**Background**

Builders of printer gantries, laser heads and small handling slides need a miniature linear guide carriage: a low block that runs along a 12 mm profile rail with a load screwed to its top. They buy the rail separately. We make linear bearings and want a middle-priced catalogue carriage.

**Goals**

- Travel the rail's whole length, whatever that length is.
- Bear 3.5 kN, pressing or lifting, without yielding, or, by itself, a tipping moment of 10 N m about any axis.
- Run 10,000 km under 500 N, at up to 2 m/s.
- Slide unloaded under a push of 1.5 N.
- Stay complete when slid off the rail and handled.
- Keep out dust and fine chips. Take grease on the machine from either end.
- Be at most 40 mm long and 35 g.

**Constraints**

- Rail: 12 mm wide and 8 mm high, top edges chamfered 0.3 mm. Each side has a ground groove for 2.381 mm balls. Ball centres lie 2.25 mm below the rail's top and 6.45 mm from its middle. A relief slot 0.7 mm wide runs along each groove's bottom.
- Mounting face: 13 mm above the rail's foot, within 0.05 mm. A nominal 3 mm stays free beneath the carriage.
- Table: carriage width 27 mm; four M3 threads, 3.5 mm deep, 20 mm across by 15 mm along. One flank locates against a shoulder up to 4 mm high.
- Grease syringe: 2 mm nozzle, on the middle plane, 2.5 mm below the mounting face.
- Surroundings: workshop air, up to 60 °C.
- Volume: 200,000 a year. The tooling budget allows no separate front and rear versions of a part, and there is no labour for fitting or adjusting single carriages by hand.

# The design

**Two grooves must hold every direction**

The rail settles a lot. It has one ball groove in each side, so I get two rows of 2.381 mm balls, 12.9 mm apart. A caged row would be simpler but has a limited stroke. Travel over any length of rail means the balls must circulate.

With a plain round groove, each ball would touch the carriage at one point, level with its centre. That takes side force but hardly any lifting. I use a Gothic arch instead: two arcs of 0.52 ball diameters (1.238 mm), touching the ball at 45° above and below. Two opposed rows then hold pressing, lifting, side force and all three moments.

I size for 3.92 kN to keep some reserve over the 3.5 kN asked. Each row carries 1,960 N vertically, or 1,960 / sin 45° = 2,772 N along its line of contact.

**How long the steel must be**

Ten balls in a row need a body 24.1 mm long. Eight would need 19.3 mm, which leaves 0.65 mm of steel between the M3 holes and the ends. Nine would need 21.7 mm and bear the load, but would run only about 9,000 of the 10,000 km asked, as the check shows. Eleven would still fit in 40 mm, but the carriage would weigh about 38 g.

Each circuit is 2 × 24.1 + 2π × 2.45 = 63.6 mm long. It holds ten loaded balls, ten returning and three in each turn. These 26 leave about 1 mm of slack, since balls on a curve take a little more room than their diameters. A twenty-seventh does not fit.

**The leg is the tight place**

The body has to fit a raceway, a steel leg and a return passage into half of 27 mm. With a turn radius of 2.45 mm the returning balls run 11.35 mm from the middle, just outside the leg. The leg's thinnest region lies between the raceway and the hollow for the passage. When the load lifts, it is pulled and bent outward. The worst section lies 7.0 mm below the mounting face and is 1.805 mm thick:

- bending: 1,960 × (1.232 + 1.092) = 4,555 N mm, over 24.1 × 1.805² / 6 = 13.09 mm³, gives 348 MPa;
- pull: 1,960 / (24.1 × 1.805) = 45 MPa.

Together that is 393 MPa. Case-hardening steel 20MnCr5 with a core yield of 735 MPa allows 441 MPa at 0.6 of yield. This is the part I have least to spare on.

The body starts as a cold-drawn profile, which at this volume saves milling the channel. The price is one section throughout. It is cut, drilled and tapped soft, carburised to 58 to 62 HRC at the raceways, then ground. Two pads 7 mm wide stand 0.5 mm above the middle, so only they need grinding to the table. The last 2.4 mm at both ends of each raceway is ground up to 0.025 mm deeper, so that balls take load gradually.

**Bringing the balls back**

I could drill the return passages in steel. That makes a long hole in each side, and a joint between steel and plastic wherever a ball enters a turn. Instead a PA6 frame is moulded round the finished body. It forms the passages and the inner halves of all four turns in one piece, so the balls' inner track has no joint between passage and turn. The passage is 2.54 mm wide in the middle and 2.68 mm at its mouths: 0.16 to 0.30 mm of play, and draft for the core pins. Its wall against the steel is at least 0.6 mm.

The outer halves of the turns are in acetal end caps, one design for both ends. A scoop on the cap reaches into the rail's groove with 0.1 mm of clearance and lifts each ball up a 30° slope. Making these caps and the frame's sides in steel would add about 10 g and break the mass limit.

Grease enters a 2 mm port, passes a 1.2 mm throat and follows a channel 1 mm wide and 0.5 mm deep round the screws to both turns.

**Keeping the balls in without a rail**

The only room for a keeper is the rail's relief slot. With 0.15 mm of clearance a side, 0.4 mm is left. A plastic strip that thin would be far too limp between the caps, so I use stainless spring wire. It clears the running balls by 0.11 mm and leaves about 2.0 mm to either raceway edge. A 2.381 mm ball cannot fall out but can be pressed in. The wire's hooks drop into slots in the caps.

**Closing the ends**

Each seal is TPU over a 0.3 mm steel plate. A plain rubber sheet would let the screws sink in and its legs lift. The lip is 0.25 mm thick, leans outward at 35° and overlaps the rail by 0.08 mm, with a groove behind it so that it bends easily.

Two M1.6 x 8 pan head screws hold each end. They pass through plate and cap and reach 2.4 mm into the steel. At 0.04 N m each pulls 0.04 / (0.2 × 0.0016) = 125 N. Straight on the acetal, a 2.8 mm head would press with about 35 MPa; the plate spreads that. The heads stand 0.3 mm proud of the seals and set the length. Balls and screws are bought, the screws with a locking patch.

**Order of assembly**

1. Wash the ground body, measure its raceways and pick the ball grade. This sets the preload, so nothing needs adjusting.
2. Mould the frame round it.
3. Press the caps onto the frame's pins.
4. Spread each wire over the scoops' ramps and push it outward until its hooks drop in.
5. Press 26 balls past the middle of each wire; each pushes the others round.
6. Fit the seals and tighten the screws with a rail in place, which centres the lips.
7. Grease, run and check the height, then slide the carriage onto a keeper.

**Check against the brief**

| Target | Verdict |
|---|---|
| Whole rail's length | Met: the balls circulate |
| 3.5 kN without yielding | Met in the leg at 3.92 kN, 393 MPa of the 441 allowed. Each M3 screw carries 3,500 / 4 = 875 N, or 174 MPa on 5.03 mm², where class 8.8 yields at 640. Denting of the raceways to be tested |
| 10 N m about any axis | Roll puts 10 / 0.0129 = 775 N on a row, against 1,960. With nine balls of each row bearing, pitch puts about 138 N on an end ball, against 3,920 / 18 = 218; yaw is alike. The legs' ends to be tested |
| 10,000 km at 500 N | To be tested. With nine balls a row, an estimated dynamic rating of 3.4 kN would give (3,400 / 500)³ × 100 km = 31,000 km, but catalogues rate carriages of this size at about 2.8 kN for 50 km, which would give only about 9,000 km. I go by the catalogues, so each row has a tenth ball: life grows roughly with the square of their number, and 9,000 × (10/9)² = 11,000 km. Preload is not in this sum and can use up the margin, so it must be worked in before the test |
| 2 m/s | To be tested, at the scoops above all |
| 1.5 N push | To be tested. I estimate 0.26 N from the seals; preload adds to it |
| Complete off the rail | Met for handling, by the 2.0 mm gap: a row of balls weighs 0.005 N and bends the wire by about 0.01 mm; not for drops |
| Dust and chips | Not met; to be tested with fuller lips. The present ones do not fill the relief slots, which let in dust as well as fine chips, so dusty or chippy machines need bellows. Both are to stay out without them, so each lip must get tongues that fill the slots, their depth taken from the rail; their drag counts toward the 1.5 N |
| Grease from either end | Met: each port opens to both turns |
| 40 mm, 35 g | Met: 37.1 mm, about 34 g |
| Rail, width, threads, shoulder, syringe | Met: 27 mm wide, 3 mm free beneath, M3 with 3.5 mm of full thread on 20 x 15 mm, flank 5.1 mm high, 2 mm ports. The depth of the rail's slot is still to be checked |
| Height within 0.05 mm | To be tested on a master rail |
| Workshop air, 60 °C | To be tested, including rust on the bare steel body |
| Volume, tooling, labour | Tooling met: one version of each part serves both ends. Labour not shown: each carriage is measured for its ball grade and loaded with 52 balls, which you allow no handwork for. Machines for both, and the cost, must be worked out before release |

Some weak spots stay open. A 10 cm drop on its edge can spill balls, so the carriage ships on a keeper, which isn't drawn yet. I still have to ask you whether handling includes such drops; if so, the wire must be stiffer. The M3 holes leave 0.3 mm of steel at one point of their floors, so screws must not bottom, and the data sheet must say so. The scoop tips are 0.2 mm thick, and must be thickened if they chip at 2 m/s. The frame shrinks onto the steel, at an estimated 39 MPa in its necks, still to be checked against the creep strength of PA6 at 60 °C. It cannot be taken off, so a carriage with pitted raceways is replaced whole. The rail's slot must also be deep enough for the wire, which reaches to 4.75 mm from the middle.

The model that follows doesn't have the fuller lips yet, as their tongues wait for the depth of the rail's slots. The lips and the life test of the rows hold up its release, as do the machines for measuring and loading and the cost, still to be worked out. Until the lips are in and they and the rows are tested, I can't promise you the 10,000 km or a carriage that keeps dust and fine chips out.

design.py (build123d, millimetres) builds the pieces and their assembly, and ends with product, the parts list, where each made piece names the folder of its shop programs. Its other words: bodies: what moves as one, the first standing still; joins: how the copies of a body hold; joints: a tree, each at 0 in the pose drawn; flexible: thin and springy; followers: pushed along until they touch; order: each copy with the way it comes from, and how far; show: about six seconds of the product at work; stands: false if it is held, hung or bolted down; mounted: what a wall, door or bench holds; pushed: stays until it is moved on; part_of: the larger machine; yearly: how many are made in a year; spec: the ratings, loads, sizes and flows of such a product.

FILE: design.py
"""Miniature linear guide carriage for a 12 mm rail. It lies on its mounting face; the rail runs along X."""
from math import cos, radians, sin, tan

from build123d import *


# Standard faces: mini block 12 on mini rail 12
WIDTH, HEIGHT, LENGTH = 27, 10, 24.1
OVERALL = 37.1
RAIL_W, RAIL_TOP, RAIL_FOOT = 12, 5, 13  # heights count from the mounting face
RAIL_EDGE = 0.3  # chamfers of the rail's top
MOUNT_ALONG, MOUNT_ACROSS = 15, 20
MOUNT_D, MOUNT_PITCH = 3, 0.5
MOUNT_TAPPED, MOUNT_DRILLED = 4.25, 5  # 3.5 of full thread and a tap lead of 1.5 pitches, flat floor
OIL_D, OIL_Z = 2, 2.5  # oil port in each end
END = LENGTH / 2

# Ball circuits
BALL_D, BALL_Y, ROW_BALLS = 2.381, 6.45, 10  # 3/32 inch balls, graded to the raceways for preload
BALL_Z = RAIL_TOP + 2.25  # level with the rail's grooves
TURN_R, TURN_BALLS = 2.45, 3
PASSAGE_D, WAIST_D = 2.68, 2.54  # return passage at its mouths and its middle
RACE_R, CONTACT = 0.52 * BALL_D, 45  # Gothic arch
CROWN, CROWN_L = 0.025, 2.4  # the raceways are ground deeper toward their ends, easing balls into load
LEAD_ANGLE = 30  # lead-in from the turn's full width
TURN_Y, RETURN_Y = BALL_Y + TURN_R, BALL_Y + 2 * TURN_R
TURN_FLOOR, TURN_ROOF = BALL_Z - PASSAGE_D / 2, BALL_Z + PASSAGE_D / 2
RACE_OFFSET = RACE_R - BALL_D / 2
RACE_CENTRES = [(BALL_Y - RACE_OFFSET * cos(radians(a)), BALL_Z - RACE_OFFSET * sin(radians(a)))
                for a in (CONTACT, -CONTACT)]
TOUCH = BALL_D / 2 * sin(radians(CONTACT))  # from a ball's centre to its contacts, across and up
RACEWAYS = [(-BALL_Y, BALL_Z), (BALL_Y, BALL_Z)]
LEAD_DEPTH = PASSAGE_D / 2 / tan(radians(LEAD_ANGLE))

# The four runs of balls in a circuit
ROW_STEP, TURN_STEP = LENGTH / ROW_BALLS, 180 / TURN_BALLS
TO_RACEWAY, TO_PASSAGE = 40, 50  # degrees that a turn's balls can move as one; they have no real stop
HALF = ROW_BALLS + TURN_BALLS
CIRCUIT = 2 * HALF
RUNS = {"raceway": range(ROW_BALLS), "first turn": range(ROW_BALLS, HALF),
        "return": range(HALF, HALF + ROW_BALLS), "second turn": range(HALF + ROW_BALLS, CIRCUIT)}
SIDES = [("far", 1), ("near", -1)]
FEED = ROW_BALLS // 2  # the place in the row where the balls are fed in

# Body
LEG_IN, LEG_OUT = 6.8, 9.7
FLOOR_Z = 4.5  # the channel floor, clear of the rail
PAD_W, RECESS = 7, 0.5
EDGE, ROOT_R = 0.2, 0.5
DRILL_POINT, FLAT_POINT, COUNTERSINK = 140, 180, 0.1

# Return frame
PLATE_T, SIDE_CHAMFER, SIDE_DRAFT = 1.5, 0.4, 1
PLATE_W, PLATE_Z, PLATE_TOP = 24.6, 1.3, 9.25
WALL = 0.6  # between passage and steel
FLANGE_Z = TURN_FLOOR - WALL
PLATE_HOLE = 2.2  # wide enough for the mould to shut on the steel round each thread
PIN_Y, PIN_Z, PIN_D, PIN_L = 10.9, 3.4, 1.8, 1.5  # two pins locate and hold each cap
PIN_FIT = 0.06  # their interference

# End cap
CAP_L, CAP_W, CAP_IN = 5.3, 26.4, 6.4
CAP_CHAMFER, CAP_DRAFT = 0.5, 0.5
SCOOP_CREST, SCOOP_RAMP = 5.15, 1.6
SCOOP_GAP, SCOOP_RIB = 0.1, 0.5  # clearance in the rail's groove, and the rib in its wire slot
SCOOP_TIP, PICK_UP = 1.45, 30  # the point ends 0.2 thick, ahead of where balls land on its slope
NEST_PLAY = 0.1  # a side
OIL_W, OIL_DEPTH, OIL_RING, OIL_BORE = 1, 0.5, 2.4, 1.2
CORE_Y, CORE_SIZE, CORE_DEPTH = 10.6, 3, 2.2

# Retainer wire
WIRE_D, WIRE_R = 0.4, 0.8
WIRE_X, WIRE_Y = 17.05, SCOOP_CREST - WIRE_D / 2  # it lies on the scoops' crests, clear of the balls
HOOK_Y, HOOK_L = 12, 1.6
HOOK_SLOT, HOOK_DEPTH, GROOVE_W, SEAT_R = 0.8, 2.2, 0.55, 0.7  # its seat in the cap
WIRE_LEG = HOOK_Y - WIRE_Y

# End seal: polyurethane of 75 Shore A, moulded over a steel plate
SEAL_T, SEAL_W = 0.9, 26.2
RELIEF_GAP, RELIEF_DEPTH = 1.1, 0.3  # the groove behind the lip ends this far from the rail
LIP_T, LIP_RAKE, WIPE = 0.3, 35, 0.08  # the lip's end, its lean and its interference with the rail
INSERT_T, INSERT_COVER, INSERT_GAP = 0.3, 0.5, 0.9  # the plate, the rim round it, its gap to the rail
INSERT_ROOT, INSERT_HOLE, HEAD_ROOM = 1.5, 1.7, 3
KEY_Y, KEY_Z, KEY_D = 9.8, 8.3, 1.2  # holes that key the seal to the plate's legs
INSERT_CORNERS = [(SEAL_W / 2 - INSERT_COVER, RECESS + INSERT_COVER, ROOT_R),  # (y, z, radius) of one half
                  (SEAL_W / 2 - INSERT_COVER, HEIGHT - INSERT_COVER, ROOT_R),
                  (RAIL_W / 2 + INSERT_GAP, HEIGHT - INSERT_COVER, ROOT_R),
                  (RAIL_W / 2 + INSERT_GAP, RAIL_TOP - INSERT_GAP, INSERT_ROOT)]

# Cap screws: miniature pan head, M1.6 x 8
SCREW_Y = 6.5
SCREW_Z, HEAD_D, HEAD_H = 2.9, 2.8, 0.9
SCREW_D, SCREW_PITCH, SCREW_L = 1.6, 0.35, 8
SCREW_CLEAR, SCREW_TAPPED, SCREW_DRILLED = 1.8, 3.2, 4.2
CROSS_L, CROSS_W, CROSS_DEPTH = 1.6, 0.4, 0.7
SCREWS = [(-SCREW_Y, SCREW_Z), (SCREW_Y, SCREW_Z)]

STATIC_LOAD = 3920  # newtons
STEEL, SHEET, SPRING_WIRE = "case-hardening steel 20MnCr5", "steel DC01", "stainless spring steel 301"
NYLON, ACETAL, ELASTOMER, GREEN = "PA6", "acetal (POM)", "TPU", "#08b446 plastic"
ON_BASE = (Align.CENTER, Align.MIN)


def race_section(stock=0):
    """The Gothic arch of one raceway."""
    with BuildSketch() as race:
        for centre, mode in zip(RACE_CENTRES, (Mode.ADD, Mode.INTERSECT)):
            with Locations(centre):
                Circle(RACE_R - stock, mode=mode)
    return race.sketch


def body_section(stock=0):
    """The steel profile, with grinding stock on the pads, flanks, leg ends and raceways if asked."""
    side, pad = WIDTH / 2 + stock, WIDTH / 2 - PAD_W
    with BuildSketch() as section:
        Polygon((0, RECESS), (pad - RECESS, RECESS), (pad + stock, -stock), (side - EDGE - 2 * stock, -stock),
                (side, EDGE + stock), (side, FLANGE_Z), (RETURN_Y, FLANGE_Z), (LEG_OUT, BALL_Z),
                (LEG_OUT, HEIGHT + stock), (LEG_IN, HEIGHT + stock), (LEG_IN, FLOOR_Z), (0, FLOOR_Z), align=None)
        fillet(section.vertices().sort_by_distance((LEG_IN, FLOOR_Z))[0], ROOT_R)
        with Locations((RETURN_Y, BALL_Z)):  # hollow that keys the return frame
            Circle(PASSAGE_D / 2 + WALL, mode=Mode.SUBTRACT)
        add(race_section(stock), mode=Mode.SUBTRACT)
        mirror(about=Plane.YZ)
    return section.sketch


def tapped_hole(d, pitch, depth, drilled, angle=DRILL_POINT):
    """A blind thread with its drilled run-out, from the origin along +Z."""
    core = d - pitch
    point = core / 2 / tan(radians(angle / 2))
    with BuildPart() as hole:
        with BuildSketch(Plane.XZ):
            Polygon((0, 0), (d / 2 + COUNTERSINK, 0), (d / 2, COUNTERSINK), (d / 2, depth),
                    (core / 2, depth), (core / 2, drilled), (0, drilled + point), align=None)
        revolve(axis=Axis.Z)
    return hole.part


def make_body():
    with BuildPart() as body:
        with BuildSketch(Plane.YZ):
            add(body_section())
        extrude(amount=END, both=True)
        with BuildPart(mode=Mode.SUBTRACT):  # crowning
            with BuildSketch(Plane.YZ.offset(END - CROWN_L)):
                add(race_section())
            extrude(amount=2 * CROWN_L, dir=(CROWN_L, CROWN, 0))
            mirror(about=Plane.XZ)
            mirror(about=Plane.YZ)
        with GridLocations(MOUNT_ALONG, MOUNT_ACROSS, 2, 2):  # mini block 12 top: four M3
            add(tapped_hole(MOUNT_D, MOUNT_PITCH, MOUNT_TAPPED, MOUNT_DRILLED, FLAT_POINT), mode=Mode.SUBTRACT)
        with Locations(Plane.YZ.offset(-END), Plane.YZ.rotated((0, 0, 180)).offset(-END)):
            with Locations(*SCREWS):  # threads for the cap screws
                add(tapped_hole(SCREW_D, SCREW_PITCH, SCREW_TAPPED, SCREW_DRILLED), mode=Mode.SUBTRACT)
            with Locations(*RACEWAYS), Locations((0, 0, LEAD_DEPTH / 2)):  # lead-ins
                Cone(PASSAGE_D / 2, 0, LEAD_DEPTH, mode=Mode.SUBTRACT)
    return body.part


def make_return_frame():
    top = WIDTH / 2 - (HEIGHT - FLANGE_Z) * tan(radians(SIDE_DRAFT))
    with BuildPart() as frame:
        with BuildSketch(Plane.YZ) as side:  # side with its return passage
            Polygon((TURN_Y, FLANGE_Z), (WIDTH / 2, FLANGE_Z), (top, HEIGHT), (TURN_Y, HEIGHT), align=None)
            chamfer(side.vertices().sort_by_distance((top, HEIGHT))[0], SIDE_CHAMFER)
            add(body_section(), mode=Mode.SUBTRACT)
        extrude(amount=END)
        with Locations(Plane.YZ * Pos(RETURN_Y, BALL_Z, END / 2)):  # it opens out for its core pin's draft
            Cone(WAIST_D / 2, PASSAGE_D / 2, END, mode=Mode.SUBTRACT)
        with BuildSketch(Plane.YZ.offset(END)) as plate:  # cross plate, and the roof of the turn
            Polygon((0, PLATE_Z), (PLATE_W / 2, PLATE_Z), (PLATE_W / 2, TURN_FLOOR), (LEG_IN, TURN_FLOOR),
                    (LEG_IN, FLOOR_Z), (0, FLOOR_Z), align=None)
            for corner in ((LEG_IN, FLOOR_Z), (PLATE_W / 2, PLATE_Z)):
                fillet(plate.vertices().sort_by_distance(corner)[0], ROOT_R)
            with Locations(SCREWS[1]):
                Circle(PLATE_HOLE / 2, mode=Mode.SUBTRACT)
            with Locations((LEG_IN, TURN_ROOF)):
                Rectangle(PLATE_W / 2 - LEG_IN, PLATE_TOP - TURN_ROOF, align=Align.MIN)
        extrude(amount=PLATE_T)
        with BuildSketch(Plane.YZ.offset(END + PLATE_T)), Locations((PIN_Y, PIN_Z)):  # pin for the cap
            Circle(PIN_D / 2)
        extrude(amount=PIN_L)
        chamfer(frame.edges().sort_by(Axis.X)[-1], EDGE)
        with BuildSketch(Plane.YZ.offset(END)):  # inner turn guide
            with Locations((TURN_Y, TURN_FLOOR)):
                Rectangle(PLATE_T, PASSAGE_D, align=Align.MIN)
            with Locations((RETURN_Y, BALL_Z)):
                Circle(PASSAGE_D / 2, mode=Mode.SUBTRACT)
        revolve(axis=Axis((END, TURN_Y, 0), (0, 0, -1)), revolution_arc=180)
        mirror(about=Plane.XZ)
        mirror(about=Plane.YZ)
    return frame.part


def end_outline(width):
    """The outside of a cap or seal."""
    with BuildSketch() as outline:
        with Locations((0, RECESS)):
            Rectangle(width, HEIGHT - RECESS, align=ON_BASE)
        chamfer(outline.vertices().group_by(Axis.Y)[-1], CAP_CHAMFER)
    return outline.sketch


def cap_hollows():
    """All that is sunk into a cap from the body's side."""
    with BuildPart() as hollows:
        with BuildSketch(Plane.YZ):  # turn pockets, running out straight over the scoops
            with Locations((TURN_Y, BALL_Z)):
                SlotCenterToCenter(2 * TURN_R, PASSAGE_D)
            split(bisect_by=Plane.YZ.offset(TURN_Y))
        revolve(axis=Axis((0, TURN_Y, 0), (0, 0, -1)), revolution_arc=180 - PICK_UP)
        extrude(hollows.faces().sort_by(Axis.Y)[0], amount=TURN_R)
        split(bisect_by=Plane.YZ)
        mirror(about=Plane.XZ)
        with BuildSketch(Plane.YZ) as nest:  # nest for the cross plate
            with Locations((0, PLATE_Z - NEST_PLAY)):
                Rectangle(PLATE_W + 2 * NEST_PLAY, TURN_FLOOR - PLATE_Z + 2 * NEST_PLAY, align=ON_BASE)
            fillet(nest.vertices().group_by(Axis.Y)[0], ROOT_R)
            with Locations((0, TURN_ROOF - NEST_PLAY)):
                Rectangle(PLATE_W + 2 * NEST_PLAY, PLATE_TOP - TURN_ROOF + 2 * NEST_PLAY, align=ON_BASE)
        extrude(amount=PLATE_T)
        with BuildSketch(Plane.YZ.offset(PLATE_T)):  # oil channel, round the screws to both turns
            with Locations((0, SCREW_Z)):
                SlotCenterToCenter(2 * TURN_Y, OIL_W)
                with GridLocations(2 * TURN_Y, 0, 2, 1):
                    Rectangle(OIL_W, BALL_Z - SCREW_Z, align=ON_BASE)
            with Locations(*SCREWS):
                Circle(OIL_RING / 2)
        extrude(amount=OIL_DEPTH)
        with BuildSketch(Plane.YZ):  # holes for the frame's pins, and the oil port's throat
            with Locations((-PIN_Y, PIN_Z), (PIN_Y, PIN_Z)):
                Circle((PIN_D - PIN_FIT) / 2)
            with Locations((0, OIL_Z)):
                Circle(OIL_BORE / 2)
        extrude(amount=CAP_L - CORE_DEPTH)
        with BuildSketch(Plane.YZ), Locations(*SCREWS):
            Circle(SCREW_CLEAR / 2)
        extrude(amount=CAP_L)
    return hollows.part


def make_end_cap():
    outer = Plane.YZ.offset(CAP_L)
    hook, floor = HOOK_Y - WIRE_D / 2, WIRE_X - WIRE_D / 2 - END
    with BuildPart() as cap:
        with BuildSketch(Plane.YZ.offset(SCOOP_TIP)), Locations(*RACEWAYS):  # scoops, which fill the rail's grooves
            Circle(BALL_D / 2 - SCOOP_GAP)
            Rectangle(2 * (BALL_Y - SCOOP_CREST), SCOOP_RIB)
        extrude(amount=CAP_L - SCOOP_TIP)
        with BuildSketch():  # ramps on their backs
            Polygon((CAP_L, -CAP_IN), (CAP_L, CAP_IN), (CAP_L - SCOOP_RAMP, SCOOP_CREST),
                    (CAP_L - SCOOP_RAMP, -SCOOP_CREST), align=None)
        extrude(amount=HEIGHT, mode=Mode.SUBTRACT)
        with BuildSketch(Plane.YZ) as section:  # astride the rail
            add(end_outline(CAP_W))
            with Locations((0, FLOOR_Z)):
                Rectangle(2 * CAP_IN, HEIGHT, align=ON_BASE, mode=Mode.SUBTRACT)
            chamfer(section.vertices().group_by(Axis.Y)[-1].sort_by(Axis.X)[1:3], EDGE)
            fillet(section.vertices().group_by(Axis.Y)[1], ROOT_R)
        extrude(amount=CAP_L, taper=CAP_DRAFT)
        add(cap_hollows(), mode=Mode.SUBTRACT)
        with BuildSketch(outer), Locations((0, OIL_Z)):
            Circle(OIL_D / 2)
        extrude(amount=-CORE_DEPTH, mode=Mode.SUBTRACT)
        with BuildSketch(outer), Locations((-CORE_Y, PIN_Z), (CORE_Y, PIN_Z)):  # coring under the seal
            RectangleRounded(CORE_SIZE, CORE_SIZE, ROOT_R)
        extrude(amount=-CORE_DEPTH, taper=2 * CAP_DRAFT, mode=Mode.SUBTRACT)
        with BuildSketch(Plane.XY.offset(BALL_Z)) as seat:  # seats for the wires, rounded clear of their bends
            Polygon((CAP_L, 0), (CAP_L, hook + HOOK_SLOT), (CAP_L - HOOK_DEPTH, hook + HOOK_SLOT),
                    (CAP_L - HOOK_DEPTH, hook), (floor, hook), (floor, 0), align=None)
            fillet(seat.vertices().sort_by_distance((floor, hook))[0], SEAT_R)
            mirror(about=Plane.XZ)
        extrude(amount=GROOVE_W / 2, both=True, mode=Mode.SUBTRACT)
    return cap.part


def end_holes(screw_hole):
    """The oil port and the two screw holes through a seal."""
    with BuildSketch() as holes:
        with Locations((0, OIL_Z)):
            Circle(OIL_D / 2)
        with Locations(*SCREWS):
            Circle(screw_hole / 2)
    return holes.sketch


def make_seal_plate():
    with BuildPart() as plate:
        with BuildSketch(Plane.YZ) as blank:
            Polygon((0, RAIL_TOP - INSERT_GAP), (0, RECESS + INSERT_COVER), *[c[:2] for c in INSERT_CORNERS], align=None)
            for y, z, radius in INSERT_CORNERS:
                fillet(blank.vertices().sort_by_distance((y, z))[0], radius)
            with Locations((KEY_Y, KEY_Z)):
                Circle(KEY_D / 2, mode=Mode.SUBTRACT)
            mirror(about=Plane.YZ)
            add(end_holes(INSERT_HOLE), mode=Mode.SUBTRACT)
        extrude(amount=INSERT_T)
    return plate.part


def lip_flare(gap):
    """A face of the lip: so far off a mini rail 12 at the seal's front, and widening toward the cap."""
    front = Plane.YZ.offset(SEAL_T)
    with BuildPart() as flare:
        with BuildSketch(front) as rail:
            with Locations((0, RAIL_TOP)):
                Rectangle(RAIL_W, RAIL_FOOT - RAIL_TOP, align=ON_BASE)
            chamfer(rail.vertices().group_by(Axis.Y)[0], RAIL_EDGE)
            offset(amount=gap, kind=Kind.INTERSECTION)
        extrude(amount=-SEAL_T, taper=-LIP_RAKE)
        with BuildSketch(front), Locations(*RACEWAYS):
            Circle(BALL_D / 2 - gap)
        extrude(amount=-SEAL_T, taper=LIP_RAKE, mode=Mode.SUBTRACT)
    return flare.part


def make_end_seal():
    front = Plane.YZ.offset(SEAL_T)
    with BuildPart() as seal:
        with BuildSketch(Plane.YZ):
            add(end_outline(SEAL_W))
        extrude(amount=SEAL_T)
        fillet(seal.edges().group_by(Axis.X)[-1], EDGE)
        with BuildPart(mode=Mode.SUBTRACT):  # groove that frees the lip
            with BuildSketch(front), Locations((0, RAIL_TOP - RELIEF_GAP)):
                Rectangle(RAIL_W + 2 * RELIEF_GAP, HEIGHT, align=ON_BASE)
            extrude(amount=-RELIEF_DEPTH)
            add(lip_flare(LIP_T - WIPE), mode=Mode.SUBTRACT)
        add(lip_flare(-WIPE), mode=Mode.SUBTRACT)
        add(make_seal_plate(), mode=Mode.SUBTRACT)
        for hole, depth in ((INSERT_HOLE, SEAL_T), (HEAD_ROOM, SEAL_T - INSERT_T)):  # the heads seat on the plate
            with BuildSketch(front):
                add(end_holes(hole))
            extrude(amount=-depth, mode=Mode.SUBTRACT)
    return seal.part


def make_retainer_wire():
    with BuildPart() as wire:
        with BuildLine() as path:
            FilletPolyline((HOOK_L - WIRE_X, WIRE_LEG), (-WIRE_X, WIRE_LEG), (-WIRE_X, 0),
                           (WIRE_X, 0), (WIRE_X, WIRE_LEG), (WIRE_X - HOOK_L, WIRE_LEG), radius=WIRE_R)
        with BuildSketch(Plane.YZ.offset(HOOK_L - WIRE_X)), Locations((WIRE_LEG, 0)):
            Circle(WIRE_D / 2)
        sweep(path=path.wire())
    return wire.part


def make_ball():
    with BuildPart() as ball:
        Sphere(BALL_D / 2)
    return ball.part


def make_cap_screw():
    with BuildPart() as screw:
        with BuildSketch():
            Circle(HEAD_D / 2)
        extrude(amount=HEAD_H)
        fillet(screw.edges().sort_by(Axis.Z)[-1], HEAD_H / 2)
        with BuildSketch():
            Circle(SCREW_D / 2)
        extrude(amount=-SCREW_L)
        chamfer(screw.edges().sort_by(Axis.Z)[0], EDGE)
        for plane in (Plane.XZ, Plane.YZ):  # cross recess
            with BuildSketch(plane):
                Polygon((CROSS_L / 2, HEAD_H), (-CROSS_L / 2, HEAD_H), (-CROSS_W / 2, HEAD_H - CROSS_DEPTH),
                        (CROSS_W / 2, HEAD_H - CROSS_DEPTH), align=None)
            extrude(amount=CROSS_W / 2, both=True, mode=Mode.SUBTRACT)
    return screw.part


def ball_centre(n):
    """The place of ball n in the far circuit, counted from the raceway's start."""
    half, along = divmod((n + 0.5) % CIRCUIT, HALF)
    x = ROW_STEP * min(along, ROW_BALLS) - END
    angle = 180 * half + TURN_STEP * max(along - ROW_BALLS, 0)
    return Vector(-x if half else x, TURN_Y, BALL_Z) + Vector(0, -TURN_R).rotate(Axis.Z, angle)


def ball_name(side, n):
    return f"Ball-{n % CIRCUIT + 1 + CIRCUIT * (side < 0)}"


def circuit_joints(side):
    """The ways of the balls in raceway, first turn, return passage and second turn."""
    for way, y, swing in ((side, BALL_Y, [-TO_RACEWAY, TO_PASSAGE]), (-side, RETURN_Y, [-TO_PASSAGE, TO_RACEWAY])):
        yield {"type": "slide", "at": [0, side * y, BALL_Z], "axis": [way, 0, 0], "range": [-ROW_STEP, ROW_STEP]}
        yield {"type": "hinge", "at": [way * END, side * TURN_Y, BALL_Z], "axis": [0, 0, 1], "range": swing}


def loading(side, n):
    """A ball is pressed in past the middle of the wire, and those that follow push it round to its place."""
    way = [ball_centre(k / 2) for k in range(2 * n, 2 * FEED - 1, -1)]
    moves = [*[b - a for a, b in zip(way, way[1:])], (0, -TOUCH, 0), (0, 0, HEIGHT)]
    return {"put": [ball_name(side, n)], "path": [[side * x, side * y, z] for x, y, z in moves]}


if __name__ == "__main__":
    cap, plate, seal = make_end_cap(), make_seal_plate(), make_end_seal()
    wire, ball, screw = make_retainer_wire(), make_ball(), make_cap_screw()
    both = [Rot(Z=0), Rot(Z=180)]
    seat = END + CAP_L + INSERT_T
    assembly = Compound(children=[
        Location() * make_body(),  # Body-1
        Location() * make_return_frame(),  # Return frame-1
        *[end * Pos(X=END) * cap for end in both],  # End cap
        *[end * Pos(X=END + CAP_L) * plate for end in both],  # Seal plate
        *[end * Pos(X=END + CAP_L) * seal for end in both],  # End seal
        *[side * Pos(0, WIRE_Y, BALL_Z) * wire for side in both],  # Retainer wire
        *[side * Pos(ball_centre(n)) * ball for side in both for n in range(CIRCUIT)],  # Ball
        *[end * Pos(seat, y, z) * Rot(Y=90) * screw for end in both for y, z in SCREWS],  # Cap screw
    ])

product = {
    "name": "Miniature linear guide carriage, size 12",
    "yearly": 200000,
    "part_of": "linear guide axis",
    "pieces": {
        "Body": {"folder": "body", "material": STEEL, "finish": "steel"},
        "Return frame": {"folder": "return_frame", "material": NYLON, "finish": GREEN},
        "End cap": {"folder": "end_cap", "material": ACETAL, "finish": GREEN},
        "Seal plate": {"folder": "seal_plate", "material": SHEET, "finish": "phosphated steel"},
        "End seal": {"folder": "end_seal", "material": ELASTOMER, "finish": "#c8284b rubber"},
        "Retainer wire": {"folder": "retainer_wire", "material": SPRING_WIRE, "finish": "stainless steel", "flexible": True},
        "Ball": {"bought": f"BALL {BALL_D}", "material": "bearing steel 100Cr6"},
        "Cap screw": {"bought": "miniature pan head screw M1.6x8, head 2.8 x 0.9, cross recess, with locking patch",
                      "material": "stainless steel 304", "finish": "stainless steel",
                      "threads": [{"male": True, "d": SCREW_D, "pitch": SCREW_PITCH, "from": [0, 0, 0], "to": [0, 0, -SCREW_L]}]},
    },
    # Every ball rolls by itself; those of one straight or turn are taken as one body
    "bodies": {"block": ["Body-1"],
               **{f"{name} {run}": [ball_name(side, n) for n in balls] for name, side in SIDES for run, balls in RUNS.items()}},
    "joins": [["Return frame-1", "Body-1", "overmould"],
              *[[f"End cap-{c}", "Return frame-1", "press"] for c in (1, 2)],
              *[[f"End seal-{c}", f"Seal plate-{c}", "overmould"] for c in (1, 2)],
              *[[f"Retainer wire-{w}", f"End cap-{c}", "snap"] for w in (1, 2) for c in (1, 2)]],
    # The balls circulate without end, and the carriage travels the whole rail, which is sold apart.
    # These ranges cover the step from one ball's place to the next, after which all repeats
    "joints": [{"name": f"{name} {run}", "on": "block", "moves": f"{name} {run}", **joint}
               for name, side in SIDES for run, joint in zip(RUNS, circuit_joints(side))],
    # Each run of balls is pushed on by its neighbour, whichever way the carriage travels.
    "followers": [{"joint": f"{name} {run}", "pushed": True,
                   "between": [ball_name(side, RUNS[run][last]), ball_name(side, RUNS[run][last] - way)]}
                  for name, side in SIDES for last, way in ((0, 1), (-1, -1)) for run in list(RUNS)[:3][::way]],
    "order": [
        {"put": ["Body-1"]},
        {"put": ["Return frame-1"], "from": [0, 0, 1], "travel": HEIGHT},
        {"put": ["End cap-2"], "from": [-1, 0, 0], "travel": CAP_L},
        {"put": ["End cap-1"], "from": [1, 0, 0], "travel": CAP_L},
        # Each wire's hooks are spread onto the scoops' ramps; pushed outward, they ride along the grooves and drop home.
        *[{"put": [f"Retainer wire-{w}"], "path": [[0, -side * (WIRE_LEG + WIRE_R), 0], [0, 0, HEIGHT]]}
          for w, (_, side) in enumerate(SIDES, 1)],
        *[loading(side, FEED + n) for _, side in SIDES for n in reversed(range(CIRCUIT))],
        *[{"group": f"seal {c}", "steps": [{"put": [f"Seal plate-{c}"]},
                                           {"put": [f"End seal-{c}"], "from": [way, 0, 0], "travel": CAP_L}]}
          for c, way in ((1, 1), (2, -1))],
        # The screws take 0.04 N m while a rail centres the lips; the seals' plates spread their load over the caps.
        {"put": ["@seal 1"], "from": [1, 0, 0], "travel": CAP_L},
        {"put": ["Cap screw-1", "Cap screw-2"], "from": [1, 0, 0], "travel": SCREW_L + 1},
        {"put": ["@seal 2"], "from": [-1, 0, 0], "travel": CAP_L},
        {"put": ["Cap screw-3", "Cap screw-4"], "from": [-1, 0, 0], "travel": SCREW_L + 1},
    ],
    "show": [{"move": {f"{name} second turn": side * way * TURN_STEP / 2 for name, side in SIDES}, "seconds": seconds, "steady": True}
             for way, seconds in ((1, 0.75), (-1, 1.5), (1, 1.5), (-1, 1.5), (0, 0.75))],
    "stands": False,
    "mounted": ["Body-1"],  # screwed to the machine's table by its four M3 holes
    "spec": {
        "size": [OVERALL, WIDTH, HEIGHT],
        "grams": 34,
        "mates": [["Body-1", "mini block 12", [0, 0, RAIL_FOOT], [1, 0, 0]], ["Body-1", "mini block 12 top"]],
        # The static rating, pressing and lifting, shared by the two raceways along their lines of contact.
        "loads": [{"on": "Body-1", "newtons": round(STATIC_LOAD / 2 / sin(radians(CONTACT))),
                   "way": [0, side, way], "at": [0, side * (BALL_Y + TOUCH), BALL_Z + way * TOUCH]}
                  for way in (-1, 1) for _, side in SIDES],
        "flows": [{"of": "mineral oil", "in": [END + CAP_L, 0, OIL_Z],
                   "out": [END + PLATE_T + OIL_DEPTH / 2, side * TURN_Y, TURN_FLOOR]} for _, side in SIDES],
    },
}
